**Building-block humanoid robot on an omniwheel base**

**Who and why**
- Schools and families who own our programmable block kits. Children of 10 and over build the robot, then program it to drive, gesture and react.
- 10,000 sets a year.

**What it does**
- Drives in any direction at 0.15 m/s or more on level, hard floors.
- Under its own power: turns head and waist 50° each way; swings each arm 120° forward and 40° back, and 70° out sideways; bends each elbow 80°.
- Carries 50 g in each hand. Fingertips reach at least 170 mm from the shoulder.
- Lifts a loaded arm from hanging to straight forward within 1 s.
- Shows moods on its face and hears a clap.

**Limits**
- At most 470 mm tall and 2.2 kg. Turns on the spot inside a 320 mm circle, arms down.
- Doesn't tip with both loaded arms held forward.
- Survives a child forcing any powered joint by hand.
- One press stops all motion, whatever code is loaded.

**Power**
- 7.4 V rechargeable supply, as in our other kits. Runs a 45-minute lesson and charges in place from USB.

**Must fit**
- Our blocks: 10 mm pitch; beams 9.9 mm square; round holes 5.6 mm with a 6.8 x 0.9 mm recess at each mouth; cross holes 5.6 mm over arms 2 mm wide.
- Building needs no tool but a small screwdriver.

**Standards**
- EN 71-1 and EN 62115.

**Shop**
- We have a toolroom, moulding, machining, printing and assembly lines. Suppliers offer sheet metal, castings, sintered and rubber parts, springs, gears, motors, cells, circuit boards and packaging.

---

**What a loaded arm asks of the shoulder**

The arm held straight forward sets the joint size. I allow 260 g for the arm with its centre 80 mm out, and the 50 g load sits 184 mm from the swing axis: 0.26 x 9.81 x 0.08 + 0.05 x 9.81 x 0.184 = 0.29 N m. A child may leave it there, so the joint must hold this continuously.

A worm drive would hold without current, but it can't be turned back, so a forced arm would break it. I use spur gears, which let a forced joint turn its motor.

**One servo for eight joints**

Neck, waist, two shoulder axes a side and two elbows share one servo. Smaller ones for neck and elbows would save grams, but need a second set of moulds and gears.

A 17 mm motor stalls at 4.4 mN m and 0.9 A. Four stages, 10:59, 10:50, 16:44 and 10:38, give 308:1. At 92% a stage, 0.32 A yields 0.35 N m, enough for the 0.29. The driver's limit of 0.67 A yields 0.72 N m. Half the ratio would be faster but couldn't hold the arm. No-load speed is 243°/s; under the held load about 170°/s remains, so 90° takes a little over half a second.

At the limit the last mesh carries 0.72 / 0.0095 = 76 N on 0.5 module teeth 5 mm wide, roughly 120 MPa at the root. Plastic would fatigue, so the third and output gears are hardened steel, metal injection moulded. The first gear is acetal and the second filled nylon, both moulded. The motor pinion is hobbed brass. The output wheel runs between a 688 bearing and a bronze bush. The potentiometer has no end stops, so forcing a joint past its range doesn't break it.

**Carrying the body on a servo output**

Spread and elbow servos sit between the two ears of a U bracket, which supports both faces. Waist, neck and shoulder swing have room on one side only. There an acetal disc, keyed to a splined steel axle, runs on the servo's cap with a face 22.8 mm across.

The waist is worst. Two loaded arms forward, with the upper body 10 mm ahead of the axis, make about 0.70 N m. The cap takes 0.70 / 0.0114 = 61 N at the disc's edge; less 11 N of weight, the M2 axle screw pulls 50 N. The 0.05 mm gap lets the top of the head rock about 1 mm each way.

**Four wheels, not three**

Three wheels always touch the floor. But at the same radius their tipping edge lies only 55 mm from the centre, against 78 mm for four. With loaded arms forward, the rest of the robot resists tipping about twice over on three wheels and about 5 times on four. I take four and accept that an uneven floor may lift one.

Each wheel is 58 mm across. Six rollers 18 mm long cover only 36° of every 60°, so one row would leave gaps with no free roller. Two staggered rows overlap. The rollers are TPU on steel pins, trapped between welded ABS hub plates.

**Keeping the weight off a small gearmotor**

If only two wheels touch, each carries 11.3 N at the 2.2 kg limit plus load. Hung on an N20's shaft, 49 mm out, that puts over 60 N on bearings in a gearbox 9 mm long. So a filled-nylon axle runs in the acetal nose and in a rib of the ABS motor case. Its collars take thrust, and the motor gives torque only.

With rolling resistance at 5% of weight and two wheels driving, each needs 16 mN m; the motor is rated at 45. At 60 rpm the rim runs at 182 mm/s, and about 164 mm/s under that load. This is the slowest direction. Friction in the axle's plastic bearings takes off a little more.

**A skeleton from the child's own blocks**

Each wheel motor lies between two frames, and four such outriggers push on to a hub frame. A turn frame over them squares the base to the body. The column has two walls of frames, with the battery low between them and the controller behind. Screws would make stiffer joints, but the child must rebuild these pieces, so pins join them.

Barbed snap pins hold the waist, neck and shoulder discs; ribbed friction pins join many of the frames. The same two-wheel case pulls 11.3 x 84 / 35 = 27 N on the three friction pins at an outrigger's foot, 9 N each against about 15.

At 10,000 sets, with pins by the million, injection moulds with slides pay. Frames and square beams are ABS, with side cores on four sides. Two core pins can't cross, so one hole at a frame's corner stops half a cell deep and takes no pin. Waisted pockets between holes keep walls even. Covers are ABS shells, mostly 1.4 to 1.8 mm thick. Pins are acetal, whose slotted legs spring.

**Hands and face**

A powered finger would add a servo of some 60 g near the hand, about 0.10 N m at the shoulder. That makes 0.39 N m, over the rating. The finger is set by hand instead, and two squeezed O-rings hold it. Each eye is a board of 8 x 8 LEDs behind a pierced mask. The jaw holds the microphone.

**Power, stop and leads**

With every drive at its limit the draw is 8 x 0.67 + 4 x 0.39 + 0.3 = 7.2 A. The 2.2 Ah pack gives 10 A, behind an 8 A fuse. A separate transistor feeds the wheels. A latch works it: only the start key sets it, and the stop key clears it without the processor. A cleared latch also pulls the servos' signal core low, and their boards, whose program no child can change, then hold each joint where it is. The slide switch cuts everything.

Eight separate servo leads would crowd the waist. Each servo has its own board, so three-core flat leads chain them: one chain per arm, one for waist and neck. Slack loops cross the joints. All controller ports share one pin-out, so a wrong plug does no harm.

**Building and service**

Servos, wheel motors, wheels, controller, battery, eyes and voice module arrive closed. The child builds outriggers, base, column, chest, head and arms, then plugs in the leads, battery last. Leads to the shoulder and neck servos go in before frames cover them, and each elbow's lead goes in as its arm is built. To change the battery, the controller's rack and two long pins come off. The eight axle screws are the only ones the child drives.

**Check against the brief**

- Height: met, 420 of 470 mm. Turning circle: met, 286 of 320 mm.
- Mass: estimated at 1.8 to 1.96 kg; to be weighed.
- Speed: to be tested. On paper it is 0.16 m/s in the slowest direction, before friction in the axles' bearings. That may take about 14 mN m a wheel before the speed falls under 0.15 m/s; beyond that a faster gearmotor is needed.
- Joint ranges: head and waist 60° for 50°, swing 135° and 45° for 120° and 40°, spread 80° for 70°: met. Elbow 90° for 80°: met only with the arm lifted or spread, since a hanging hand meets the body. Whether that is enough is still to be asked of the buyer.
- Load: on paper the shoulder holds it, 0.29 of 0.35 N m; the motor's warmth and the finger's grip are to be tested. Reach: met, 191 mm from the spread axis for 170. Lift time: met on paper, 90 / 170 = 0.53 s of 1 s.
- Tipping: met on level floor, about 5 times over.
- Forced joints: to be tested. The second gear's nylon pinion is the one to watch. Against a forcing hand the gears' friction adds to the motor's limit, so the joint gives way at 0.72 / 0.92^8 = 1.4 N m, and the pinion carries 1.4 x 0.92 / 3.8 / 0.0088 = 39 N on teeth 2.8 mm wide. If they strip, this gear must be steel too. The drive axle's hollow tip takes the whole 1.4 N m, roughly 80 MPa in shear, which is near the strength of filled nylon, and damp air lowers that. The axle is therefore hardened steel, metal injection moulded like the gears, which bears several times as much. Steel doesn't give, so the tip has 0.04 mm of play in the output. One shoulder joint gives the hand up to 1.5 mm each way; with the arm forward, spread, elbow and waist add up to 0.02 / 2.6 x (191 + 114 + 211) = 4 mm. Each reversal also works at the axle screw, so whether it stays tight is to be tested. A wheel turned by hand drives its gearmotor back; what torque that gearbox bears has to be asked of its supplier.
- Lesson: the pack lasts 45 minutes at a mean draw of up to 2.2 / 0.75 = 2.9 A; to be tested. 7.4 V supply and USB charging in place: met, by two cells in series and a charger in the controller that takes 1.1 A at 5 V.
- One-press stop: to be tested with loaded arms and a hung processor. The key cuts the wheels' power only, since without power a raised arm may sink. The servos hold: a loaded arm asks for 0.29 of the 0.35 N m that one can give for long.
- Face: met, with 8 x 8 LEDs in each eye. Hearing a clap: to be tested.
- Block fit: met as drawn, with 10 mm pitch, 9.9 mm beams, 5.6 mm round holes (0.03 less at their waists), 6.8 x 0.9 mm recesses and cross holes 5.6 mm over 2 mm arms. Tools: missed, since headed pins are drawn out again with a hook; their heads must let the small screwdriver lift them out. The heads lie flush, and at the waist only 0.6 mm is free under them, so a raised rim won't do. A flush head that gives the driver a hold has to be worked out. The long pins, the wheel rows and the knurled hinge pins of fingers and jaw must all go in by hand: missed for the long pins and wheel rows, to be tested for the hinge pins. The four long pins need an estimated 70 N and each wheel row 45 N, which is hard for a child. The long pins are already snug on two 1 mm lands only, and the wheels' grip ribs bite just 0.06 mm. These fits must be eased further, and trials with children must show how much, and that pins and wheels still hold.
- EN 71-1 and EN 62115: to be tested.

Weak spots still open: the axle's inner bearing is 1.15 mm of ABS at about 1.6 MPa, and its wear needs a test; if it wears fast, the rib must be wider or take a bush. A drop can pull an outrigger's friction pins, so a catch that keeps them in has to be worked out.

The model that follows has no further eased fits, new pin heads or such a catch yet. The first two hold up its release.

design.py (build123d, millimetres) builds the pieces and their assembly, and ends with product, the parts list, where each made piece names the folder of its shop programs. Part 1 of 3:

FILE: design.py
"""Building-block humanoid on four omniwheels. The robot faces -y; its left is +x."""

import functools
import math
from collections import defaultdict

from build123d import *


# The kit's grid, holes and pins
P = 10  # pitch
HALF = 4.95  # half a beam's thickness: neighbours stay 0.1 apart
HOLE, WAIST = 5.6, 5.57  # a hole with draft from both faces is narrowest at its waist
RECESS, RECESS_DEEP = 6.8, 0.9  # at each mouth, for a pin's collar or barb
REACH = 2 * HALF - RECESS_DEEP  # from a mouth to the face that a barb catches on
SOCKET = 8.4  # outside of a tube round one hole
CORNER, WALL = 1.5, 1.4
INSIDE_R = 1  # of the upright corners inside a case
DRAFT, SHUT_OFF = 0.6, 3.5  # SHUT_OFF: the lean of a step on which the halves of a mould shut
SLOPE = math.tan(math.radians(DRAFT))
POCKET_DEEP, CORE_HOLE = 2.2, 3.6  # cored out between holes
PIN_HALF, PIN_BORE, PIN_SLOT, SNAP_SLOT, FRICTION_SLOT = 9.8, 3.2, 1.2, 8, 7
PIN_FREE, PIN_SNUG, BARB, COLLAR, COLLAR_HALF = 5.5, 5.66, 6.2, 6.6, 0.8
RIB, CRUSH = 1, 0.11  # a grip rib's width, and how far it stands into what it grips
HAND_CRUSH, PEG_RIB, PIN_LAND = 0.06, 4.2, 1  # on rigid pieces that go on by hand: a rib's bite, the length of a peg's ribs and of a snug land
CROSS, CROSS_ARM, GRIP = 5.6, 2, 0.06  # cross hole: over its arms, an arm's width; how much larger an axle is than a hole in plastic
SCREW_PILOT, SCREW_CLEAR, SCREW_HEAD, SCREW_BOSS = 1.7, 2.4, 4.6, 4.6  # for 2.2 thread-forming screws
TUBE_R = 4.6
HINGE_PIN, HINGE_BORE = 2, 2.2
O_RING, O_RING_SQUEEZED, O_RING_SEAT = (2, 1.2), 0.95, 4.8  # two brake each hinge that is set by hand

# Curved panels: four holes in an L at the end, a skin over them
SKIN_R, SKIN = 30, 1.5
SKIN_CENTRE = P + HALF - SKIN_R
PANEL_HOLES = (0, 0), (0, P), (P, 0), (2 * P, 0)
PANEL_FOOT = 2.4 - HALF  # where the round of its lower edges ends
CROWN_LONG, GUARD_LONG, FENDER_LONG = 49.9, 44, 67

# Covers
COLUMN_PANEL_LONG, COLUMN_PANEL_HOLES, COLUMN_PANEL_R, COLUMN_PANEL_WALL = 100, 25, 22, 1.8
COLUMN_PANEL_CENTRE, COLUMN_PANEL_EDGE = (13, -12), -8.4
SIDE_PANEL = 14, 49.8, 2  # width, length, offset from its hole
CHEST_TOP, CHEST_BOTTOM, CHEST_FRONT, CHEST_RAISED = 307, 199.5, 19.3, 0.6
CHEST_SECTIONS = (195, (25, 14.8), (45, -2)), (310, (30, 16.6), (58, 4))  # height, a point on the arc, its end
CHEST_SOCKETS, CHEST_EDGE_SOCKETS, CHEST_EYE = (224, 284), (224, 244, 264, 284), (49.5, 293)
COVER_WIDE, COVER_HIGH, COVER_R, COVER_STEP = 52, 59, 40, 0.7
TILE, TILE_THICK, TILE_PEGS = 30, 3.2, 3

# Smart servo: the output turns about z, the case runs to -y
SERVO_HALF, SERVO_NOSE, SERVO_TAIL, SERVO_R = 14.95, 13, -44.95, 6
SERVO_FACE, SERVO_SEAM, SERVO_STEP, SERVO_RISER = 24.95, 10, 14, -9.4
FACE_HOLES = [(x, y) for y in (-30, -40) for x in (-P, 0, P)]
TOP_HOLES, BOTTOM_HOLES = [*FACE_HOLES, (0, -20)], [*FACE_HOLES, (-P, -20), (0, -20), (P, -20), (0, 0)]
SIDE_HOLES = 0, -10, -40
BAY = 10.75, -25, -14.6  # the cable recess in each side: its floor, from, to
CAP_R, CAP_WALL, CAP_COLLAR = 12.6, 1.3, 1.5
DECK = 3, 4.2
SERVO_SCREWS = [(s * x, y) for x, y in ((5, -34.6), (10.6, 8.6)) for s in (1, -1)]
SERVO_SCREW_SEAT, SERVO_SCREW_LONG = -20, 32
STAGES = (0.3, 10, 59), (0.4, 10, 50), (0.4, 16, 44), (0.5, 10, 38)  # module, pinion, wheel
SHIFT, ADDENDUM, BACKLASH, ROOT_ROUND = 0.3, 0.9, 0.1, 0.35  # in modules
PIN_Y = -STAGES[3][0] * sum(STAGES[3][1:]) / 2
MOTOR_Y = PIN_Y - STAGES[0][0] * sum(STAGES[0][1:]) / 2
GEAR_LEVELS = (4.3, 6, 8.6), (6.3, 8.3, 11.9), (8.7, 11.5, 17.3), (12, 17, 18.4)  # wheel from, wheel to, pinion or shoulder to
GEAR_ROOM = 18.9  # on the deck, round the first gear
FIRST_GATE, GATE_POCKET = 1.9, (5.4, 0.5)  # from the first gear's axis; across and deep, in the deck under it
PINION_LEVELS, PINION_BORE = (4.3, 6.6), 1.45  # the knurl of the motor's shaft cuts into that bore
GEAR_PIN, GEAR_PIN_FOOT, GEAR_PIN_LONG, RUNNING = 2, 1.2, 20, 0.1
SPINDLE, SPINDLE_END, GEAR_HUB = 3.96, -2.6, 5.7  # the output's lower journal, and the hub of the gear that idles on it
BUSH = 4, 8, 4  # sintered bronze, ISO 2795
BUSH_SEAT = DECK[1] - BUSH[2]
CAN, CAN_LONG, CAN_BOSS, CAN_SHAFT = 17, 16, 5, 1.5
STALL_TORQUE, STALL_AMPS, MOTOR_RPM, MESH = 0.0044, 0.9, 12500, 0.92  # N m and A at 7.4 V, and what a stage passes on
RATED_AMPS, LIMIT_AMPS = 0.32, 0.67  # what the motor may take for long, and its driver's limit
POT, POT_SEAT, POT_SHAFT, POT_FLAT, POT_TIP = 10, -10.4, 2, 0.5, 0.2
POT_NECK, POT_FACE, POT_TOP, POT_BITE = 6, -5, -3, 0.04
BEARING = 8, 16, 5  # 688
HUB = BEARING[0] + 0.006  # k5
SERVO_BOARD, SERVO_BOARD_Y, MOTOR_PADS = (24, 19, 1), -3.5, ((-5, -10.5), (5, -10.5))
BUS, BUS_SOCKET, BUS_PLUG_TOP = (12.85, -19.8), (3.9, 8, 6.5), 2.5  # a socket in each bay
DISC = 29.8
THRUST_FACE, STANDOFF, THRUST_GAP = 22.8, 0.5, 0.05  # the face stands proud of a drive disc, and runs on the flat of the servo's cap
AXLE_CORE, AXLE_BORE, AXLE_FOOT, AXLE_FLANGE = 4.4, 2.3, 21, 8.4
AXLE_SCREW, AXLE_TAP = (2, 14), (1.6, 5, 6)  # M2 and its length; tap drill, depth of the thread and of the hole
SPLINE, SPLINE_KEY, SPLINE_KEYS = 5.86, 1.2, 8

# U brackets: a web of 3 x 5 cells and an ear at each end
EAR_IN, EAR_OUT, EAR_BOSS, EAR_R, EAR_BEVEL = 25.1, 28.6, 31.6, 14.95, 14
SPREAD_OUT, SPREAD_DOWN = 28, 10  # from the shoulder bracket's web
WEB_DOWN, UPPER_ARM = 52, 77  # from a servo's output

# Hand
PALM_HALF, PALM_BACK, PALM_WALL, PALM_TOP, PALM_LONG = 15.6, 12.4, 2, 2.5, 29
KNUCKLE, KNUCKLE_R = (6.8, -31), 3.4
PALM_SLITS = 10.4, 1.1, 7  # from the middle of its back, wide, long
FINGER_LONG, FINGER_HALF, FINGER_GAP, FINGER_TIP, FINGER_RANGE = 26, 13.4, 0.5, 11, 30

# Omniwheel
WHEEL_R, ROLLERS, ROLLER_ORBIT, ROLLER_LONG = 29, 6, 24.2, 18
ROLLER_PIN, ROLLER_PIN_LONG = 2, 24
HUB_R, HUB_THICK, HUB_BOSS, HUB_HALF, HUB_WINDOW = 28.4, 4.4, 11.6, 6.5, 14.8
HUB_MOUTH = 7.4, 0.6  # the recess round the cross hole
HUB_PEG, HUB_PEG_R = 2.4, 23.4

# Wheel motor, along its outrigger from the middle of the base
CASE_FROM, CASE_TO, NOSE_TO, CASE_HALF_HIGH, CASE_HALF_WIDE = 35, 95, 104, 9.95, 14.95
CASE_CROSSES, CASE_SOCKETS = (70, 90), ((50, 1), (60, -1))
CASE_SCREW, CASE_SCREW_SEAT, SPIGOT, SPIGOT_NECK, SPIGOT_FROM = (82, 6.4), 3, 10, 8.4, 90
NECK_NOTCH = 10.45  # at the case's rim; its leaning sides close on the corners of the nose's neck
JOURNAL, JOURNAL_LONG, INNER_JOURNAL, JOURNAL_PLAY = 6, 5, 5.6, 0.2  # the wheel's axle runs in the nose's mouth and in a rib of the case
N20_FRONT, RIB_FRONT = 75, 2.25  # the gearbox's front, and from there to the front of the case's rib
AXLE_COLLAR, AXLE_FLOAT = (8, 1.4), 0.15  # across and thick; its gap to that rib
AXLE_SLIP, WHEEL_RIB, SHAFT_RIB, SHAFT_BITE = 0.04, 4.4, 1.4, 0.03  # play of the axle's cross; lengths of the ribs that grip a row of the wheel and the motor's shaft
LEAD_OFFSET, LEAD_AT_ENCODER = 4.4, 5.5
WHEEL_ROWS = 111, 124

# N20 gearmotor with encoder
GEAR_MOTOR_MICRO_W = 12  # width
GEAR_MOTOR_MICRO_H = 10  # thickness over the flats
GEAR_MOTOR_MICRO_GEARS = 9  # gearbox length
GEAR_MOTOR_MICRO_CAN = 15  # motor length behind the gearbox
GEAR_MOTOR_MICRO_BACK = 32  # length behind the front, terminals or encoder included
GEAR_MOTOR_MICRO_SHAFT = 3  # shaft diameter
GEAR_MOTOR_MICRO_FLAT = 2.5  # shaft over its flat
GEAR_MOTOR_MICRO_SHAFT_L = 10  # shaft length from the front
GEAR_MOTOR_MICRO_BOSS = 4  # boss round the shaft, diameter
GEAR_MOTOR_MICRO_BOSS_H = 0.8  # boss height
GEAR_MOTOR_MICRO_APART = 9  # the two M1.6 threads, centre to centre
GEAR_MOTOR_MICRO_ENCODER = 12  # width of the encoder's board, 0 without

# Rubber grommets
MOTOR_GROMMET, BATTERY_GROMMET = (3, 5, 8), (4, 6, 9)  # bore, groove, flange
GROMMET_PANEL, GROMMET_FLANGE = 1.5, 1.5  # their thickness
GROMMET_SQUEEZE = 0.4  # the halves of a case squeeze the grommet on to its lead, and so take the pull

# Controller: z runs from its frame to its back
BOX, BOX_R, BOX_SEAM, BOX_BACK, BOX_WALL = (69.9, 111.9), 3, 20, 27, 1.6
PORTS, PORT_Z, BOX_ENDS = (-40, -30, -20, 20, 30, 40), 11.2, 50
BUS_PORTS, MOTOR_PORTS = (-40, -30, -20, -10), (10, 20, 30, 40)  # on the right side
PORT_FIELD, USB_BAY, SIDE_RELIEF = (8.6, 14, 18.4), (17, 3), 0.6  # sunk beside each socket: wide, from, to; round the USB socket: wide, from; their depth
JACK_WIDE, JACK_DEEP, JACK_HIGH, JACK_FACE = 9.4, 12, 9, 33
MAIN_BOARD, MAIN_BOARD_Z = (66, 90.4, 1.6), 15.4
USB_NOTCH = 10, 0.7, 0.6  # in the board's edge, for the flared mouth of the Micro-B socket: wide, deep, its corners
BOX_SCREWS = [(x, y) for x in (-16, 16) for y in (-40, 40)]
BOX_PROPS = (-17, 12), (17, -13)
INLET_BODY, INLET_PINS, INLET_PEG = (9.9, 10.2, 7.4), 8.9, (3, 4.6)  # Micro-Fit 43045-0400; from its face to its first pins; its peg, and how far in
INLET_PLUG, INLET_NOSE, INLET_LATCH = (7.6, 6.8, 7.4), 6.4, 3  # Micro-Fit 43025-0400: what stands out, what goes in, and the latch's height
DISPLAY, DISPLAY_Y, DISPLAY_WINDOW = (27, 27, 3.4), -10, (23, 13)
KEYS, POWER_SWITCH, SOUNDER = [(x, -30.5) for x in (-13.5, -4.5, 4.5, 13.5)], (0, -41), (20, 0)
KEY_TAB, KEY_SLIT, KEY_HIGH, SWITCH_WELL = (6.6, 11.5, 1.2), 1.2, 5.1, (17, 9.6)
KEY_GAP, KEY_TRAVEL = 0.3, 0.25  # the gap over a switch, and the switch's own travel
KEY_TURN = round(math.degrees((KEY_GAP + KEY_TRAVEL) / KEY_TAB[1]), 1)

# Battery
BATTERY, BATTERY_HALF, PACK = (39.8, 79.8), 14.9, (35, 56, 23)  # two 113450 cells, with 3 of room to swell
PACK_TAPE = 28, 46, 1
BATTERY_SOCKETS, BATTERY_SCREWS = [(x, y) for x in (-5, 5) for y in (-35, 35)], ((14.5, 34.5), (-14.5, -34.5))

# Eye and jaw
EYE, EYE_DEEP, EYE_R, EYE_WALL, EYE_MASK = 29.9, 9.9, 3, 1.2, 1.4
DOTS, DOT_PITCH, DOT = 8, 2.4, 1.4
EYE_BOARD, EYE_BOARD_Z, EYE_SOCKET = (26.4, 26.4, 0.8), 7, (0, -10.2)
MODULE_SOCKET, MODULE_PLUG_TOP = (5, 2.9, 4.25), 6.3  # JST BM03B-SRSS-TB, and its height with the plug in
JAW, JAW_FACE, JAW_DEEP, JAW_LEAN, JAW_RANGE = (29.8, 36.4), 3, 15, 19, 25
JAW_TOP, JAW_HINGE = (0, -52.7, -20.4), (0, -5.5, -11)  # from the level of the eyes, and from there
LUG_R, LUG_HALF, LUG_GAP = 3.3, 4.8, 0.26
VOICE_BOARD, VOICE_BOARD_Z, VOICE_SCREWS, MICROPHONE = (26, 31, 1), -5.9, ((-9.4, -29.6), (9.4, -29.6)), (0, -9)
VOICE_SOCKETS = {side: (7.2 * side, -21) for side in (-1, 0, 1)}  # to the right eye, from the controller, to the left eye
JAW_RAIL, JAW_NOTCHES = 2.6, (-8, -18.2, -28.4)  # along each side of its face

# Where things stand
AXLE_Z, DECK_Z, WAIST_Z = 29, 64, 204
CHEST_Z = WAIST_Z + STANDOFF
SHOULDER_Z, NECK_Z = CHEST_Z + 11 * P, CHEST_Z + 15 * P
EYE_Z = NECK_Z + 3 * P + STANDOFF
BODY_Y, NECK_Y, SHOULDER_X, TIE_R = -10, 10, 7 * P + STANDOFF, 80
TURN_R = 40  # of the pins between the outriggers and the turn frame
POSE = {"left": (0, 21, 20), "right": (30, 0, 15)}  # swing forward, spread, elbow inward
FINGER_POSE = 25
BATTERY_LEAD, ROUND_LEAD, FLAT_LEAD, MODULE_LEAD, WIRE = 4, 3, 1.3, 0.8, 0.8
SWING, SPREAD, ELBOW, TWIST = (-45, 135), (0, 80), (0, 90), (-60, 60)

X, Y, Z = Vector(1, 0, 0), Vector(0, 1, 0), Vector(0, 0, 1)
SIDES = 1, -1
HERE, UPSIDE_DOWN = Location(), Rot(0, 180, 0)


# Sketches and features that many pieces share


def toward(at, way):
    """A place whose z points that way."""
    return Plane(origin=at, z_dir=way).location


def aim(at, x, z):
    return Plane(origin=at, x_dir=x, z_dir=z).location


def row(count, pitch=P):
    return [pitch * (k - (count - 1) / 2) for k in range(count)]


def around(x, y):
    return [(x + P, y), (x - P, y), (x, y + P), (x, y - P)]


def plate(width, depth, radius=0, at=(0, 0)):
    with BuildSketch() as outline:
        with Locations(at):
            RectangleRounded(width, depth, radius) if radius else Rectangle(width, depth)
    return outline.sketch


def span(x0, x1, y0, y1, radius=0):
    return plate(abs(x1 - x0), abs(y1 - y0), radius, ((x0 + x1) / 2, (y0 + y1) / 2))


def disc(diameter, *places):
    with BuildSketch() as outline:
        with Locations(*places or [(0, 0)]):
            Circle(diameter / 2)
    return outline.sketch


def polygon(*points):
    with BuildSketch() as outline:
        Polygon(*points, align=None)
    return outline.sketch


def tongue(width, centre, root):
    """Round about its centre, square at its root."""
    run = Vector(root) - Vector(centre)
    with BuildSketch() as outline:
        with Locations(Location(centre, math.degrees(math.atan2(run.Y, run.X)))):
            Circle(width / 2)
            Rectangle(run.length, width, align=(Align.MIN, Align.CENTER))
    return outline.sketch


def cross(more=0):
    with BuildSketch() as outline:
        Rectangle(P, CROSS_ARM + more)
        Rectangle(CROSS_ARM + more, P)
        Circle((CROSS + more) / 2, mode=Mode.INTERSECT)
    return outline.sketch


def prism(outline, start, end, draft=0, on=Plane.XY):
    """The outline, drawn out from one height over a plane to another; with draft it narrows on its way."""
    height, solids = end - start, []
    for face in outline.faces():
        solid = Solid.extrude_taper(face if face.normal_at().Z > 0 else -face, Z * abs(height), draft) if draft else Solid.extrude(face, Z * height)
        solids.append(solid if solid.center().Z * height > 0 else solid.mirror(Plane.XY))
    return Compound([on.location * Pos(0, 0, start) * solid for solid in solids])


def rise(*sizes, **options):
    add(prism(*sizes, **options))


def sink(*sizes, **options):
    add(prism(*sizes, **options), mode=Mode.SUBTRACT)


def cut(*tools):
    add(list(tools), mode=Mode.SUBTRACT)


def basin(outline, rim, floor, wall=WALL):
    """The room in a case, with draft; its floor runs into its sides with a radius of half the wall."""
    with BuildPart() as room:
        rise(outline, rim, floor, DRAFT)
        fillet([edge for edge in room.edges() if abs(edge.center().Z - floor) < 0.01], wall / 2)
    return room.part


def tray(outline, rim, floor, wall=WALL):
    """An open shell with draft; outline(inset) gives its rim."""
    rise(outline(0), rim, floor, DRAFT)
    cut(basin(outline(wall), rim, floor + math.copysign(wall, rim - floor)))


def turned(*points):
    """A solid of revolution about z through (radius, z) points."""
    with BuildPart() as body:
        with BuildSketch(Plane.XZ):
            Polygon(*points, align=None)
        revolve(axis=Axis.Z)
    return body.part


@functools.cache
def bore(deep, far=0, slope=0):
    """A pin hole from its mouth at z = 0 inward along z; far: the length of a second recess behind it."""
    radius = lambda z: HOLE / 2 + slope * (min(deep, P) - z)
    end = [(RECESS / 2, deep), (RECESS / 2 + 0.03 * far, deep + far), (0, deep + far)] if far else [(0, deep)]
    return turned((0, 0), (RECESS / 2 + 0.03, 0), (RECESS / 2, RECESS_DEEP), (radius(RECESS_DEEP), RECESS_DEEP), (radius(deep), deep), *end)


def bores(mouths, way, deep=P):
    """Straight holes, which cross the upright ones of a beam."""
    return [toward(mouth, way) * bore(deep) for mouth in mouths]


def sockets(mouths, way, deep=REACH, far=0):
    """Holes with draft."""
    return [toward(mouth, way) * bore(deep, far, SLOPE) for mouth in mouths]


def blind(mouths, way, deep=PIN_HALF + 0.1):
    """Holes with draft that end in solid plastic, on a blunt point."""
    radius = lambda z: HOLE / 2 + SLOPE * (deep - z)
    hole = turned((0, 0), (RECESS / 2 + 0.03, 0), (RECESS / 2, RECESS_DEEP), (radius(RECESS_DEEP), RECESS_DEEP), (HOLE / 2, deep), (0, deep + 0.3))
    return [toward(mouth, way) * hole for mouth in mouths]


def waisted(places):
    """Holes through one cell along z, with draft from both faces."""
    land = HALF - RECESS_DEEP
    half = [(WAIST / 2 + SLOPE * land, land), (RECESS / 2, land), (RECESS / 2 + 0.03, HALF), (0, HALF)]
    hole = turned(*[(r, -z) for r, z in half[::-1]], (WAIST / 2, 0), *half)
    return [Pos(x, y) * hole for x, y in places]


def eye_hole(diameter, half, place):
    """A through hole with draft from both ends."""
    r = diameter / 2
    return place * turned((0, -half), (r + SLOPE * half, -half), (r, 0), (r + SLOPE * half, half), (0, half))


def hung_boss(y, z, end):
    """Round a hole along x, hung from the skin above it."""
    with BuildPart() as boss:
        rise(span(-3 * P, end, y - 4.4, y + 4.4), z + P, z - P, DRAFT)
        add(prism(tongue(9, (y, z), (y, z + 2 * P)), -2 * P, 3 * P, on=Plane.YZ), mode=Mode.INTERSECT)
    return boss.part


def cross_socket(place, deep):
    return place * prism(cross(2 * SLOPE * deep), 0, deep, DRAFT)


def toothed(more=0):
    """A cross with a core that is wide enough for a screw."""
    with BuildSketch() as outline:
        add(cross(more))
        Circle((AXLE_CORE + more) / 2)
    return outline.sketch


def spline(tips, more=0):
    """From its mouth at z = 0 inward, as long as the hole in an ear behind its recess."""
    long = EAR_BOSS - RECESS_DEEP - SERVO_FACE - 0.1
    wider = more + 2 * SLOPE * long
    with BuildSketch() as outline:
        with PolarLocations(0, SPLINE_KEYS // 2, angular_range=180):
            Rectangle(P, SPLINE_KEY + wider)
        Circle(tips / 2, mode=Mode.INTERSECT)
        Circle((SPLINE + wider) / 2)
    return prism(outline.sketch, 0, long, DRAFT)


def spline_socket():
    """From the mouth of its recess inward. A drive axle is keyed in it; a bolt pin turns freely on its lands."""
    with BuildPart() as hole:
        add(turned((0, 0), (RECESS / 2 + 0.03, 0), (RECESS / 2, RECESS_DEEP), (0, RECESS_DEEP)))
        add(Pos(0, 0, RECESS_DEEP) * spline(RECESS - 0.06))
    return hole.part


def ribs(crest, start, end, angle=45, blunt=False, slope=0):
    """Four grip ribs along z with their crests on that radius; each runs out in a lead-in."""
    r, lead = RIB / 2, 1.2
    foot = [(0, start), (r, start if blunt else start + lead)]
    rib = turned(*foot, (r - slope * (end - start), end - lead), (0.1, end), (0, end))
    return [place * rib for place in PolarLocations(crest - r, 4, angle).local_locations]


def seat_ribs(diameter, root, mouth, y=0):
    """Grip ribs in an upright seat, whose mouth lies below its root."""
    return [Pos(0, y, root) * UPSIDE_DOWN * rib for rib in ribs(diameter / 2 - CRUSH + RIB, 0, root - mouth, blunt=True)]


def edge_ribs(width, depth, places, at=(0, 0)):
    """Grip ribs round a lid that goes into an opening of that size."""
    x, y = (size / 2 + CRUSH - RIB / 2 for size in (width, depth))
    return disc(RIB, *[(at[0] + u, at[1] + v) for s in SIDES for t in places for u, v in ((s * x, t), (t, s * y))])


def pegs(roots, way, long, hole=HOLE):
    """Hollow studs, ribbed at their roots, that a hand presses into pin holes; hole: its size behind the recess."""
    radius = PIN_FREE / 2
    tip = radius - SLOPE * long
    with BuildPart() as stud:
        add(turned((PIN_BORE / 2 - SLOPE * long, 0), (radius, 0), (tip, long - 0.4), (tip - 0.3, long), (PIN_BORE / 2, long)))
        add(ribs(hole / 2 + HAND_CRUSH + SLOPE * RECESS_DEEP, 0, PEG_RIB, blunt=True, slope=SLOPE))
    return [toward(root, way) * stud.part for root in roots]


def waist():
    """What lies between the rings of two neighbouring holes on the x axis."""
    with BuildSketch() as outline:
        Rectangle(3.4, 7.4)
        with Locations((-P / 2, 0), (P / 2, 0)):
            Circle(4.4, mode=Mode.SUBTRACT)
    return outline.sketch


def pockets(places):
    """The waisted pockets between neighbouring holes, on both faces; places: (x, y, angle)."""
    pair = [prism(waist(), s * HALF, s * (HALF - POCKET_DEEP), DRAFT) for s in SIDES]
    return [Pos(x, y) * Rot(0, 0, angle) * pocket for x, y, angle in places for pocket in pair]


# Beams and frames


def edge_holes(across, along, way, ends=True):
    """The holes in one edge of a frame or beam. At a corner the hole along x has its whole depth, and the other one meets it."""
    # Two core pins can't cross, so that other one is half a cell deep
    xs, ys = row(across), row(along)
    if way.X:
        return bores([(way.X * (xs[-1] + HALF), y, 0) for y in ys], -way, P if across > 2 else P - WALL / 2)
    mouths = [(x, way.Y * (ys[-1] + HALF), 0) for x in xs]
    if along == 1:
        return bores(mouths, -way, HALF)
    return bores(mouths[1:-1], -way) + bores(mouths[:: across - 1], -way, HALF) if ends else []


def ring_holes(across, along, rung=False):
    """The holes through the faces of a frame or beam, and the pockets between them."""
    xs, ys = row(across), row(along)
    rungs = sorted({ys[0], ys[-1], *[0] * rung})
    between = [(x, y, 0) for x in row(across - 1) for y in rungs] + [(x, y, 90) for x in (xs[0], xs[-1]) for y in row(along - 1)]
    return waisted([(x, y) for x in xs for y in ys if abs(x) == xs[-1] or y in rungs]) + pockets(between)


def windows(across, along, rung=False):
    x, y = row(across)[-1] - HALF, row(along)[-1] - HALF
    return [span(-x, x, s * HALF, s * y, 1) for s in SIDES] if rung else [span(-x, x, -y, y, 1)]


def frame(across, along, rung=False, ends=True, openings=None, more=()):
    """A frame of so many cells in x and y, with holes on all six sides; one cell in y gives a beam."""
    with BuildPart() as part:
        rise(plate(P * (across - 1) + 2 * HALF, P * (along - 1) + 2 * HALF, CORNER), -HALF, HALF)
        if min(across, along) > 2:
            cut(*[prism(window, s * HALF, 0, DRAFT) for window in openings or windows(across, along, rung) for s in SIDES])
        cut(*ring_holes(across, along, rung), *[hole for way in (X, -X, Y, -Y) for hole in edge_holes(across, along, way, ends)], *more)
    return part.part


def make_beam_3():
    return frame(3, 1)


def make_beam_4():
    return frame(4, 1)


def make_beam_5():
    return frame(5, 1)


def make_beam_7():
    return frame(7, 1)


def make_beam_9():
    return frame(9, 1)


def make_beam_11():
    return frame(11, 1)


def make_block_2x3():
    return frame(2, 3)


def make_frame_3x3():
    return frame(3, 3)


def make_frame_3x4():
    return frame(3, 4)


def make_frame_3x5():
    return frame(3, 5)


def make_frame_3x6():
    return frame(6, 3)


def make_frame_3x7():
    return frame(7, 3)


def make_frame_5x7():
    return frame(5, 7, rung=True)


def make_frame_7x7():
    return frame(7, 7)


def make_frame_7x11():
    return frame(7, 11)


def make_waist_plate():
    """With its rung it has a hole under each of the disc's four."""
    return frame(3, 5, rung=True, ends=False)


def make_turn_frame():
    """Square to the body, with an eye in each corner that stands over an outrigger."""
    with BuildSketch() as opening:
        add(windows(9, 9))
        with PolarLocations(TURN_R, 4, 45) as eyes:
            Circle(4.7, mode=Mode.SUBTRACT)
            Rectangle(12, 3.4, align=(Align.MIN, Align.CENTER), mode=Mode.SUBTRACT)
    return frame(9, 9, openings=[opening.sketch], more=waisted([(eye.position.X, eye.position.Y) for eye in eyes.locations]))


def flat_beam(outline, holes, between):
    """Holes along z only."""
    with BuildPart() as part:
        add([prism(outline, 0, s * HALF, DRAFT) for s in SIDES])
        cut(*waisted(holes), *pockets(between))
    return part.part


def round_beam(count):
    with BuildSketch() as outline:
        SlotCenterToCenter(P * (count - 1), 2 * HALF) if count > 1 else Circle(HALF)
    return flat_beam(outline.sketch, [(x, 0) for x in row(count)], [(x, 0, 0) for x in row(count - 1)])


def make_bush():
    return round_beam(1)


def make_round_beam_2():
    return round_beam(2)


def make_round_beam_5():
    return round_beam(5)


def make_t_beam():
    with BuildSketch() as outline:
        SlotCenterToCenter(2 * P, 2 * HALF)
        add(tongue(2 * HALF, (0, -2 * P), (0, 0)))
    return flat_beam(outline.sketch, [(-P, 0), (0, 0), (P, 0), (0, -P), (0, -2 * P)], [(-P / 2, 0, 0), (P / 2, 0, 0), (0, -P / 2, 90), (0, -1.5 * P, 90)])


def disc_cores():
    with BuildSketch() as cores:
        with PolarLocations(P, 4, 45):
            SlotOverall(6.4, 4)
    return cores.sketch


def pierced_disc():
    with BuildPart() as part:
        add([prism(disc(DISC), 0, s * HALF, DRAFT) for s in SIDES])
        cut(*waisted(around(0, 0)), *[prism(disc_cores(), s * HALF, s * 0.8, DRAFT) for s in SIDES])
    return part.part


def make_disc():
    with BuildPart() as part:
        add(pierced_disc())
        cut(cross_socket(toward((0, 0, -HALF), Z), 2 * HALF))
    return part.part


def make_drive_disc():
    """Keyed on a drive axle, whose flange keeps it on; pins take its torque on."""
    mouth = EAR_BOSS - 3 * P - STANDOFF
    with BuildSketch() as thrust:
        Circle(THRUST_FACE / 2)
        add([disc(RECESS + 0.06, (0, 0), *around(0, 0)), disc_cores()], mode=Mode.SUBTRACT)
    with BuildPart() as part:
        add(pierced_disc())
        rise(thrust.sketch, -HALF, SERVO_FACE + THRUST_GAP - 3 * P - STANDOFF)
        cut(toward((0, 0, mouth), -Z) * spline_socket(), prism(disc(AXLE_FLANGE + 0.4), HALF, mouth - 0.1, DRAFT))
    return part.part


# Pins and axles


def shank(start, tip):
    return [(PIN_FREE / 2, start), (PIN_FREE / 2, tip - 0.4), (PIN_FREE / 2 - 0.2, tip)]


def barb(tip):
    """It stands out only the way that the legs bend, and has a ramp on each side: in with 22 N, out with 45. The inner ramp lies on the edge of the hole, so that a joint has no end play."""
    with BuildPart() as part:
        add(turned((2, tip - 0.82), (PIN_FREE / 2 - 0.05, tip - 0.82), (BARB / 2, tip - 0.58), (BARB / 2, tip - 0.4), (PIN_FREE / 2 - 0.1, tip), (2, tip)))
        with BuildSketch():
            SlotOverall(BARB + 0.04, PIN_FREE - 0.04)
        extrude(amount=tip, mode=Mode.INTERSECT)
    return [part.part]


def leg_ribs(tip):
    """They hold about 15 N in a plain hole."""
    return ribs(HOLE / 2 + CRUSH, tip - 4.9, tip - 0.1)


def slots(deep, *tips):
    return [prism(plate(PIN_SLOT, P), tip, tip - math.copysign(deep, tip)) for tip in tips]


def two_ended(half, grips, slot):
    """A hollow pin along z, both ends alike and slotted; half: its outline from the middle to a tip."""
    tip = half[-1][1]
    half = [*half, (PIN_BORE / 2, tip)]
    with BuildPart() as part:
        add(turned((PIN_BORE / 2 - SLOPE * tip, 0), *[(r, -z) for r, z in half[::-1]], *half))
        add([end * grip for grip in grips for end in (HERE, UPSIDE_DOWN)])
        cut(*slots(slot, tip, -tip))
    return part.part


def ribbed(middle, tip):
    """Each end is snug at its root, and ribbed on its sprung legs."""
    start, root = middle[-1][1], tip - FRICTION_SLOT
    return two_ended([*middle, (PIN_SNUG / 2, start), (PIN_SNUG / 2, root), *shank(root + 0.6, tip)], leg_ribs(tip), FRICTION_SLOT)


def make_snap_pin():
    return two_ended([(COLLAR / 2, COLLAR_HALF), *shank(COLLAR_HALF, PIN_HALF)], barb(PIN_HALF), SNAP_SLOT)


def make_friction_pin():
    return ribbed([(COLLAR / 2, COLLAR_HALF)], PIN_HALF)


def make_tube_1():
    """A spacer of one cell with a pin at each end."""
    return ribbed([(TUBE_R, HALF)], HALF + PIN_HALF)


def make_tube_3():
    return ribbed([(TUBE_R, P / 2 - 0.4), (TUBE_R - 0.4, P / 2), (TUBE_R, P / 2 + 0.4), (TUBE_R, P + HALF)], P + HALF + PIN_HALF)


EAR_PIN = EAR_BOSS - SERVO_FACE + PIN_HALF  # through an ear into a servo
LONG_PIN = P + PIN_HALF  # through a frame into a servo or the battery


def headed_pin(long, grips, slot):
    """Snug under its head. A hook through its bore draws it out."""
    neck = long - PIN_HALF - 0.4
    with BuildPart() as part:
        add(turned((PIN_BORE / 2, 0), (COLLAR / 2, 0), (COLLAR / 2, RECESS_DEEP), (PIN_SNUG / 2, RECESS_DEEP), (PIN_SNUG / 2, neck), *shank(neck + 0.3, long), (PIN_BORE / 2 - SLOPE * long, long)))
        add(grips)
        cut(*slots(slot, long))
    return part.part


def make_bolt_pin():
    return headed_pin(EAR_PIN, barb(EAR_PIN), SNAP_SLOT)


def make_long_pin():
    """Snug on a land at each end of the frame's hole, and free between them, so that it goes in more easily; for a child's thumb it is still too tight."""
    start, end = RECESS_DEEP + PIN_LAND, LONG_PIN - PIN_HALF - 0.4 - PIN_LAND
    with BuildPart() as part:
        add(headed_pin(LONG_PIN, leg_ribs(LONG_PIN), FRICTION_SLOT))
        cut(turned((P, start), (PIN_SNUG / 2, start), (PIN_FREE / 2, start + 0.3), (PIN_FREE / 2, end - 0.3), (PIN_SNUG / 2, end), (P, end)))
    return part.part


def make_drive_axle():
    """At its height over a servo. A screw draws its toothed tip on to the floor of the output's socket; steel in steel, the tip has play there."""
    seat, top = EAR_BOSS - RECESS_DEEP, EAR_BOSS + RECESS_DEEP
    with BuildPart() as part:
        add([prism(disc(AXLE_FLANGE), EAR_BOSS, top), prism(disc(COLLAR), EAR_BOSS, seat), toward((0, 0, seat), -Z) * spline(COLLAR, GRIP)])
        rise(toothed(2 * SLOPE * (SERVO_FACE - AXLE_FOOT) - AXLE_SLIP), SERVO_FACE + 0.1, AXLE_FOOT, DRAFT)
        cut(prism(disc(SCREW_HEAD - 0.1), top, seat), prism(disc(AXLE_BORE + 2 * SLOPE * (seat - AXLE_FOOT)), seat, AXLE_FOOT, DRAFT))
    return part.part


# Curved panels: the end's holes lie in x and z, the panel runs along +y


def panel_side_holes(ends):
    return blind([(-HALF, y, P) for y in ends], X)


def panel_foot_holes(ends):
    return blind([(0, y, -HALF) for y in ends], Z)


def panel_end_holes(y, way):
    """The four holes and the pocket in an end."""
    # The first two end in the foot hole and the side hole, since two core pins can't cross
    mouths = [(x, y, z) for x, z in PANEL_HOLES]
    pocket = polygon((6.2, 4.6), (17.6, 4.6), (17.6, 7.2), (12, 10.6), (6.2, 12.6))
    return [*bores(mouths[:2], way, HALF), *sockets(mouths[2:], way, P + 0.1), prism(pocket, -y, -y - way.Y * 8, DRAFT, Plane.XZ)]


def panel_ends(long, closed):
    """The cells that have an end block, a scoop hole, and a side hole."""
    last = long - 2 * HALF
    return ([0, last], [P, last - P], [0, last]) if closed else ([0], [P], [0, 3 * P])


def panel(long, closed):
    blocks, scoops, sides = panel_ends(long, closed)
    end = long - HALF
    with BuildPart() as part:
        with BuildSketch(Plane.XZ.offset(HALF)) as section:
            add(span(-HALF, 2 * P + HALF, -HALF, 2 * P))
            add(disc(2 * SKIN_R, (0, SKIN_CENTRE)), mode=Mode.INTERSECT)
            for corner, radius in (((25, 2), 4.9), ((25, -5), 2.4), ((-5, -5), 2.4), ((-5, 15), 1.2)):
                fillet(section.vertices().sort_by_distance(corner)[0], radius)
        extrude(amount=-long)
        with BuildPart(mode=Mode.SUBTRACT):  # the room under the skin
            rise(span(-P, 2 * P + HALF - SKIN, HALF, end - 2 * HALF if closed else end + P), -HALF - 0.1, 2 * P, DRAFT)
            add(prism(disc(2 * (SKIN_R - SKIN), (0, SKIN_CENTRE)), P, -end - P, on=Plane.XZ), mode=Mode.INTERSECT)
            for y, block in zip(scoops, blocks):
                with BuildSketch(mode=Mode.PRIVATE) as boss:
                    add(tongue(SOCKET + 1, (2 * P, y), (3 * P, y)))
                    add(span(2 * P - (SOCKET + 1) / 2, 3 * P, y, block))
                sink(boss.sketch, 2 * P, -P, DRAFT)
            if not closed:
                cut(hung_boss(3 * P, P, HALF + 1.7))
        cut(*panel_side_holes(sides), *panel_foot_holes(blocks), *sockets([(2 * P, y, -HALF) for y in scoops], Z, REACH, P))
        cut(*panel_end_holes(-HALF, Y), *(panel_end_holes(end, -Y) if closed else []))
        for y in scoops:  # a notch runs from each scoop down to the rim
            cut(*[prism(span(2 * P + HALF - 0.6, 3 * P, y - 1.3, y + 1.3), z, PANEL_FOOT, DRAFT) for z in (-HALF - 1, HALF)])
        if not closed:
            sink(polygon((0, end), (3 * P, end - 4), (3 * P, end + 1), (0, end + 1)), -P, 2 * P)
    return part.part


def make_curved_panel():
    return panel(CROWN_LONG, closed=True)


@functools.cache
def make_guard_right():
    return panel(GUARD_LONG, closed=False)


def make_guard_left():
    return mirror(make_guard_right(), Plane.YZ)


@functools.cache
def make_fender_right():
    return panel(FENDER_LONG, closed=False)


def make_fender_left():
    return mirror(make_fender_right(), Plane.YZ)


# Covers: z points outward from the face that they are pinned to


def column_body(inset):
    """All that lies under the column panel's face, that far in."""
    x, z = COLUMN_PANEL_CENTRE
    with BuildSketch() as section:
        add(disc(2 * (COLUMN_PANEL_R - inset), (x, z)))
        add(span(-P, x, z - 3 * P, z + COLUMN_PANEL_R - inset))
    return prism(section.sketch, -COLUMN_PANEL_LONG, COLUMN_PANEL_LONG, on=Plane.XZ)


def both_ends(*points):
    """An outline from its half on +y."""
    return polygon(*points, *[(x, -y) for x, y in points[::-1]])


def make_column_panel():
    end, holes = COLUMN_PANEL_LONG / 2, [(P, s * COLUMN_PANEL_HOLES) for s in SIDES]
    with BuildPart() as part:
        add(column_body(0))
        cut(column_body(COLUMN_PANEL_WALL))
        add(prism(both_ends((5.05, 37), (8, 40), (8, end), (40, end)), COLUMN_PANEL_EDGE, 2 * P), mode=Mode.INTERSECT)
        with BuildPart(mode=Mode.SUBTRACT):  # the sunk band, waisted at its middle
            rise(band(end + 1), -P, 2 * P)
            cut(column_body(0.5))
        rise(disc(SOCKET + 0.2, *holes), 9, 0.05, DRAFT)
        cut(*sockets([(x, y, 0.05) for x, y in holes], Z, REACH, 2))
    return part.part


def band(end):
    left, right = [(21, 5), (17.5, 12), (17.5, 38), (21, 44), (21, end)], [(27.5, 5), (30, 12), (30, 38), (27.5, 44), (27.5, end)]
    edge = lambda points: [(x, -y) for x, y in points[::-1]] + points
    return polygon(*edge(right), *edge(left)[::-1])


def make_side_panel():
    width, long, offset = SIDE_PANEL
    with BuildPart() as part:
        tray(lambda inset: plate(width - 2 * inset, long - 2 * inset, max(CORNER + 0.4 - inset, INSIDE_R), (offset, 0)), 0.05, P - 0.05)
        fillet(part.faces().sort_by(Axis.Z)[-1].edges(), 1)
        rise(tongue(SOCKET + 0.2, (0, 0), (-4.4, 0)), 9, 0.05, DRAFT)
        cut(*sockets([(0, 0, 0.05)], Z, REACH, 2))
    return part.part


def chest_body(inset):
    """All that lies behind the chest panel's face, that far in; y is the height over the floor."""
    with BuildPart() as body:
        for height, (x1, z1), (x2, z2) in CHEST_SECTIONS:
            with BuildSketch(Plane.XZ.offset(-height)):
                with BuildLine():
                    ThreePointArc((0, CHEST_FRONT - inset), (x1, z1 - 1.05 * inset), (x2, z2 - 1.3 * inset))
                    Polyline((x2, z2 - 1.3 * inset), (x2, -2 * P - inset), (0, -2 * P - inset), (0, CHEST_FRONT - inset))
                make_face()
        loft(ruled=True)
    return body.part


def chest_edge_holes():
    return sockets([(5.05, y, 15) for y in CHEST_EDGE_SOCKETS], X, P)


@functools.cache
def make_chest_panel_left():
    outline = polygon((5.05, CHEST_BOTTOM), (41, 206), (55, 296), (55, CHEST_TOP), (7.8, CHEST_TOP), (7.8, 292), (5.05, 290))
    lower, upper = (sockets([(3 * P, y, 0.05)], Z, deep) for y, deep in zip(CHEST_SOCKETS, (P, 13.4)))
    shield = polygon((1, 196), (15, 196), (21, 261), (41, 273), (42, 309), (1, 309))
    with BuildPart() as part:
        add(chest_body(-CHEST_RAISED))
        with BuildPart(mode=Mode.SUBTRACT):  # the flank lies lower than the shield
            rise(span(2, 57, 197, 308), -P, 3 * P)
            sink(shield, -P, 3 * P)
            cut(chest_body(0))
        with BuildPart(mode=Mode.SUBTRACT):
            add(chest_body(SKIN))
            sink(disc(SOCKET + 0.4, *[(3 * P, y) for y in CHEST_SOCKETS]), 2 * P, 0.05, DRAFT)
            cut(*[hung_boss(y, 15, 16.6) for y in CHEST_EDGE_SOCKETS])
        add(prism(outline, -P, 3 * P), mode=Mode.INTERSECT)
        add([prism(disc(9.6, CHEST_EYE), 7, z, DRAFT) for z in (1.6, 11.5)])
        cut(*chest_edge_holes(), *lower, *upper, *sockets([(*CHEST_EYE, 1.6)], Z, REACH, 4))
    return part.part


def make_chest_panel_right():
    return mirror(make_chest_panel_left(), Plane.YZ)


def cover_body(inset):
    return prism(disc(2 * (COVER_R - inset), (0, P - COVER_R)), -COVER_WIDE, COVER_WIDE, on=Plane.YZ)


def make_base_cover():
    x, y = COVER_WIDE / 2, COVER_HIGH / 2
    holes = [(0, s * P / 2) for s in SIDES]
    terraces = lambda near, far: [polygon(*[(u, s * v) for u, v in ((-11, near), (11, near), (17, far), (x + 1, far), (x + 1, y + 1), (-x - 1, y + 1), (-x - 1, far), (-17, far))]) for s in SIDES]
    dimples = [both_ends((s * 12, 3), (s * 14, 4), (s * (x + 1), 4.6)) for s in SIDES]
    with BuildPart() as part:
        add(cover_body(-COVER_STEP))
        for level, steps in enumerate((terraces(12, 18) + dimples, terraces(22.5, 26) + dimples)):
            with BuildPart(mode=Mode.SUBTRACT):
                add([prism(step, -P, 2 * P) for step in steps])
                cut(cover_body(level * COVER_STEP))
        cut(cover_body(COVER_STEP + WALL))
        add(prism(plate(COVER_WIDE, COVER_HIGH, 3), -P, 2 * P), mode=Mode.INTERSECT)
        rise(disc(SOCKET + 0.2, *holes), 8.8, 0.05, DRAFT)
        cut(*sockets([(u, v, 0.05) for u, v in holes], Z, REACH, 2))
    return part.part


def make_tile():
    roots = [(s * P, TILE_PEGS) for s in SIDES]
    with BuildPart() as part:
        tray(lambda inset: plate(TILE - 2 * inset, TILE - 2 * inset, INSIDE_R if inset else 0.5), 0, TILE_THICK)
        chamfer(part.faces().sort_by(Axis.Z)[-1].edges(), 0.3)
        for x, y in roots:
            rise(tongue(6.4, (x, y), (1.42 * x, y)), 2, 0)
        add(pegs([(x, y, 0) for x, y in roots], -Z, 6.2, HOLE + 0.11))
    return part.part


# U brackets: the web lies in x and y, the ears stand along z


SHOULDER_EAR, ELBOW_EAR = (-SPREAD_DOWN, SPREAD_OUT), (0, UPPER_ARM - WEB_DOWN)
BRACKET_HOLES = {  # pin holes, cross holes and the joint's splined hole in each ear
    "shoulder": (around(*SHOULDER_EAR)[:2], around(*SHOULDER_EAR)[2:], [SHOULDER_EAR]),
    "elbow": (around(*ELBOW_EAR)[:2] + [(x, 40 - WEB_DOWN) for x in row(3)], around(*ELBOW_EAR)[2:], [ELBOW_EAR]),
    "wrist": ([(x, WEB_DOWN - 30) for x in row(3)] + [(0, WEB_DOWN - 40)], [], []),
}


def ear_holes(kind, s):
    pins, crosses, axles = ([(x, s * EAR_BOSS, z) for x, z in holes] for holes in BRACKET_HOLES[kind])
    deep = EAR_BOSS - EAR_IN
    return sockets(pins, -s * Y, deep) + [cross_socket(aim(mouth, X, -s * Y), deep) for mouth in crosses] + [aim(mouth, X, -s * Y) * spline_socket() for mouth in axles]


def web_holes(s):
    """Two pin holes in an edge of the web; the field between their rings is sunk."""
    with BuildSketch() as field:
        Rectangle(2 * P, 7.4)
        add(disc(SOCKET, (-P, 0), (P, 0)), mode=Mode.SUBTRACT)
    relief = [prism(outline, s * SERVO_HALF, s * (SERVO_HALF - deep), on=Plane.YZ) for outline, deep in ((field.sketch, 0.5), (disc(CORE_HOLE), 1.2))]
    return bores([(s * SERVO_HALF, y, 0) for y in (-P, P)], -s * X) + relief


def between_ears(s):
    """The room between the ears on one side of the web, wider toward their tips."""
    tip = 5 * P
    return prism(plate(10 * P, 2 * (EAR_IN + SLOPE * (tip - HALF))), s * tip, s * HALF, DRAFT)


def bracket(kind, outline, window):
    bosses = [place for holes in BRACKET_HOLES[kind] for place in holes]
    with BuildPart() as part:
        for s in SIDES:
            rise(outline, s * SERVO_FACE, s * EAR_OUT, EAR_BEVEL, Plane.XZ)
            rise(disc(SOCKET + 0.4, *bosses), s * (EAR_IN + 1), s * EAR_BOSS, 2, Plane.XZ)
            sink(window, s * EAR_OUT, s * (EAR_OUT - 1.6), 20, Plane.XZ)
        rise(plate(2 * SERVO_HALF, 2 * SERVO_FACE), -HALF, HALF)
        cut(*[between_ears(s) for s in SIDES], *[prism(windows(3, 5)[0], s * HALF, 0, DRAFT) for s in SIDES])
        cut(*ring_holes(3, 5), *[hole for s in SIDES for hole in ear_holes(kind, s) + web_holes(s)])
    return part.part


def make_shoulder_bracket():
    x, z = SHOULDER_EAR
    with BuildSketch() as ear:
        add(polygon((-SERVO_HALF, -1), (SERVO_HALF, -1), (SERVO_HALF, 22), (x + 8, z + 12), (x - 11, z - 10), (-SERVO_HALF, 12)))
        add(disc(2 * EAR_R, SHOULDER_EAR))
    return bracket("shoulder", ear.sketch, span(-8, 10, 3, 10))


def make_elbow_bracket():
    with BuildSketch() as ear:
        add(tongue(2 * EAR_R, ELBOW_EAR, (0, 32.5 - WEB_DOWN)))
    return bracket("elbow", ear.sketch, span(-8, 8, -3, 5))


def make_wrist_bracket():
    ear = polygon((-12, -HALF), (12, -HALF), (SERVO_HALF, -1), (SERVO_HALF, 27), (9, 33), (-9, 33), (-SERVO_HALF, 27), (-SERVO_HALF, -1))
    return bracket("wrist", ear, span(-8, 8, -2.5, 5))


# Hand: the back is toward +x, and it hangs from z = 0


def palm_slits():
    """They set off the knuckle's tab in the back."""
    y, wide, long = PALM_SLITS
    return [prism(plate(2 * PALM_WALL, wide + 0.2, at=(PALM_BACK - PALM_WALL / 2, s * y)), -PALM_LONG - 1, long - PALM_LONG, DRAFT) for s in SIDES]


def make_palm():
    deep = 44
    side = polygon((20, 0), (-9, 0), (-9, -PALM_TOP - 1), (-2.5, -42), (1.5, -43), (9, -36), (PALM_BACK - PALM_WALL - 0.4, -PALM_LONG), (20, -PALM_LONG))
    with BuildPart() as part:
        rise(span(-2 * P, PALM_BACK, -PALM_HALF, PALM_HALF, 1.6), -PALM_TOP, -deep, DRAFT)
        inner = PALM_HALF - PALM_WALL + SLOPE * (deep - PALM_TOP)
        room = -3 * P, PALM_BACK - PALM_WALL + SLOPE * (deep - PALM_LONG), -inner, inner
        cut(basin(span(*room, INSIDE_R), -deep, -PALM_TOP, PALM_WALL - 0.2))
        sink(span(*room), -deep, 4 - PALM_LONG, DRAFT)  # the finger's tail swings into the corners
        add(prism(side, -2 * P, 2 * P, on=Plane.XZ), mode=Mode.INTERSECT)
        for s in SIDES:  # a ridge down each flank
            rise(polygon((0, s * (PALM_HALF - 1)), (8, s * (PALM_HALF - 1)), (7, s * (PALM_HALF + 1)), (3, s * (PALM_HALF + 1))), -PALM_TOP, -24, 1.2)
        rise(span(-13.4, 13.4, -PALM_HALF - 1.2, PALM_HALF + 1.2, 2), -PALM_TOP, 0)
        add(pegs([(s * P, 0, 0) for s in SIDES], Z, 8, WAIST + 0.08))
        sink(disc(HINGE_PIN - 0.04, KNUCKLE), -2 * P, 2 * P, on=Plane.XZ)
        cut(*palm_slits())
    return part.part


def hinge_eye(half, gap, place):
    """A running hole with a seat for an O-ring at each end; gap: from there to the cheek that squeezes the ring."""
    floor = half + gap - O_RING_SQUEEZED
    return [eye_hole(HINGE_BORE, half, place), *[place * prism(disc(O_RING_SEAT), s * half, s * floor) for s in SIDES]]


def finger_room():
    return prism(polygon((-FINGER_HALF + 1.8, -5), (FINGER_HALF - 1.8, -5), (FINGER_TIP - 1.6, 1.4 - FINGER_LONG), (1.6 - FINGER_TIP, 1.4 - FINGER_LONG)), -3, 3.7, DRAFT, Plane.YZ)

def make_finger():
    """About its hinge, stretched out: its heel then meets the end of the palm's back, and when it is bent its tail meets the inside."""
    back, heel, wall = PALM_BACK - KNUCKLE[0] - 0.3, -PALM_LONG - KNUCKLE[1], PALM_BACK - PALM_WALL - KNUCKLE[0]
    with BuildSketch() as side:
        Circle(KNUCKLE_R)
        add(polygon((back, heel), (0, heel), (-2, -2), (0.4, -FINGER_LONG), (back, -FINGER_LONG)))
        add(Rot(0, 0, FINGER_RANGE) * polygon((0, 0), (wall, 0), (wall, 5), (1.6, 5), (-2, 2)))
    with BuildPart() as part:
        add([prism(side.sketch, 0, s * FINGER_HALF, DRAFT, Plane.XZ) for s in SIDES])
        cut(*[prism(polygon((s * FINGER_HALF, -5), (s * 20, -5), (s * 20, -FINGER_LONG), (s * FINGER_TIP, -FINGER_LONG)), -P, P, on=Plane.YZ) for s in SIDES])
        cut(finger_room(), *hinge_eye(FINGER_HALF, FINGER_GAP, toward((0, 0, 0), Y)))
    return part.part


# Smart servo


def servo_outline(inset=0, bays=False, front=SERVO_NOSE):
    x = SERVO_HALF - inset
    with BuildSketch() as outline:
        add(span(-x, x, SERVO_TAIL + inset, front - inset))
        if front == SERVO_NOSE:
            fillet(outline.vertices().group_by(Axis.Y)[-1], SERVO_R - inset)
        if not inset:
            fillet(outline.vertices().group_by(Axis.Y)[0], CORNER)
        if bays:
            add([span(s * (BAY[0] - inset), s * 2 * P, BAY[1] - inset, BAY[2] + inset) for s in SIDES], mode=Mode.SUBTRACT)
    return outline.sketch


def servo_tab_places(into_wall=2, more=0.2):
    x, y, tail, thick, half = SERVO_HALF - WALL - 0.05, SERVO_NOSE - WALL - 0.05, SERVO_TAIL + WALL + 0.05, 1.2 + more, 1.3 + more
    sides = [span(s * (x - thick), s * (x + into_wall), -half, half) for s in SIDES]
    return sides + [span(s * P / 2 - half, s * P / 2 + half, tail + thick, tail - into_wall) for s in SIDES] + [span(-half, half, y - thick, y + into_wall)]


def servo_tabs(s):
    """They stand proud of a cover's rim and locate it in the middle case."""
    return [prism(tab, s * SERVO_SEAM, s * (SERVO_SEAM - 1.5), 4) for tab in servo_tab_places(0, 0)]


def screw_pillar(x, y):
    """Each screw clamps through one in every layer; at the nose it grows out of the corner."""
    return tongue(SCREW_BOSS + 0.2, (x, y), (x + math.copysign(1.6, x), y + 1.6)) if y > 0 else disc(SCREW_BOSS + 0.2, (x, y))


def servo_room(bays=True, tail=SERVO_TAIL):
    """Inside the case's walls, from the nose to tail, with every corner round."""
    with BuildSketch() as outline:
        add(servo_outline(WALL, bays))
        add(span(-2 * P, 2 * P, tail, 2 * P), mode=Mode.INTERSECT)
        fillet(outline.vertices().filter_by_position(Axis.Y, SERVO_TAIL, 0), INSIDE_R)
    return outline.sketch


def make_servo_bottom():
    shelf, floor = REACH - SERVO_FACE, WALL - SERVO_FACE
    with BuildPart() as part:
        rise(servo_outline(), -SERVO_SEAM, -SERVO_FACE, DRAFT)
        with BuildPart(mode=Mode.SUBTRACT):
            add(basin(servo_room(bays=False), -SERVO_SEAM, shelf, wall=1))  # less, to keep clear of the pins' barbs
            add(basin(servo_room(bays=False, tail=-15.7), -SERVO_SEAM, floor))
            sink(disc(SOCKET + 0.2), floor, shelf, DRAFT)
            for x, y in SERVO_SCREWS[2:]:
                sink(span(math.copysign(abs(x) - 3.6, x), 2 * x, y - 3.6, 2 * y, 3), floor, SERVO_SCREW_SEAT + 2, DRAFT)
            for s in SIDES:  # ledges under the board
                sink(span(s * 11, s * 2 * P, -9, -7.4), floor, POT_SEAT - SERVO_BOARD[2], DRAFT)
            for tab in servo_tab_places():
                sink(tab, floor, -SERVO_SEAM, DRAFT)
        add(servo_tabs(-1))
        add([prism(screw_pillar(x, y), SERVO_SCREW_SEAT + 1, -SERVO_SEAM, DRAFT) for x, y in SERVO_SCREWS])
        rise(disc(2.6, (0, -25)), shelf, DECK[0] - CAN_LONG - 0.1)  # keeps the motor up
        cut(*sockets([(x, y, -SERVO_FACE) for x, y in BOTTOM_HOLES], Z), prism(disc(CORE_HOLE, (-5, -25), (5, -25)), shelf, floor, DRAFT))
        cut(prism(disc(SCREW_HEAD + 0.1, *SERVO_SCREWS), -SERVO_FACE, SERVO_SCREW_SEAT, DRAFT), prism(disc(SCREW_CLEAR + 0.2, *SERVO_SCREWS), -SERVO_SEAM, SERVO_SCREW_SEAT, DRAFT))
    return part.part


def servo_side_holes(way):
    return sockets([(way.X * SERVO_HALF, y, 0) for y in SIDE_HOLES] if way.X else [(0, SERVO_TAIL, 0)], -way, REACH + 0.1)


def make_servo_middle():
    under, over = DECK
    inner, r, tower = SERVO_HALF - REACH, SOCKET / 2, BUSH[1] / 2 + 1
    with BuildPart() as part:
        rise(servo_outline(bays=True), -SERVO_SEAM, SERVO_SEAM)
        cut(basin(servo_room(), SERVO_SEAM, over))
        # The deck stays flat under the first gear and the top's pillars
        sink(disc(GEAR_ROOM, (0, PIN_Y)), SERVO_SEAM, over, DRAFT)
        sink(disc(SCREW_BOSS + 0.2, *SERVO_SCREWS[2:]), SERVO_SEAM, over, DRAFT)
        with BuildPart(mode=Mode.SUBTRACT):
            add(basin(servo_room(), -SERVO_SEAM, under))
            cut(*[prism(span(s * inner, s * 2 * P, *along), under, -r, DRAFT) for s in SIDES for along in ((r, BAY[2]), (SIDE_HOLES[2] + r, -5 * P))])
            sink(span(-r, r, SERVO_TAIL + REACH, -5 * P), under, -r, DRAFT)
            with BuildPart(mode=Mode.SUBTRACT):  # the motor's cradle
                rise(span(-P, P, MOTOR_Y - 11.4, MOTOR_Y + 8.6), under, 0, DRAFT)
                rise(span(-4.4, 4.4, MOTOR_Y, MOTOR_Y + 9.8), under, 0, DRAFT)
                rise(disc(GEAR_PIN + 2.8, (0, PIN_Y)), under, 0, DRAFT)
                sink(disc(CAN + 0.1, (0, MOTOR_Y)), under, 0)
            cut(*seat_ribs(CAN, under, 0, MOTOR_Y))
            # The tower that carries the output's bush, and holds the potentiometer in line under it
            cut(turned((0, under), (tower, under), (tower - 0.05, BUSH_SEAT - 1), (POT_NECK / 2 + 1.3, POT_TOP), (POT_NECK / 2 + 1.25, POT_FACE), (0, POT_FACE)))
        add([prism(screw_pillar(x, y), under, -SERVO_SEAM, DRAFT) for x, y in SERVO_SCREWS])
        cut(*[hole for way in (X, -X, -Y) for hole in servo_side_holes(way)])
        cut(prism(disc(CAN_BOSS + 0.1, (0, MOTOR_Y)), under, over), prism(disc(SCREW_CLEAR + 0.2, *SERVO_SCREWS), -SERVO_SEAM, over, DRAFT))
        sink(disc(GEAR_PIN - 0.03, (0, PIN_Y)), over, GEAR_PIN_FOOT)
        sink(disc(GATE_POCKET[0], (0, PIN_Y)), over, over - GATE_POCKET[1], DRAFT)  # the vestige of the first gear's gate runs in it
        seat, clear, neck = BUSH[1] / 2 - 0.04, BUSH[0] / 2 + 0.5, POT_NECK / 2 + 0.05
        cut(turned((0, over), (seat + 0.3, over), (seat, over - 0.3), (seat, BUSH_SEAT), (clear, BUSH_SEAT), (clear + 0.05, POT_TOP + 0.1), (neck, POT_TOP + 0.1), (neck, POT_FACE), (0, POT_FACE)))
        add(seat_ribs(POT_NECK, POT_TOP + 0.1, POT_FACE))
    return part.part
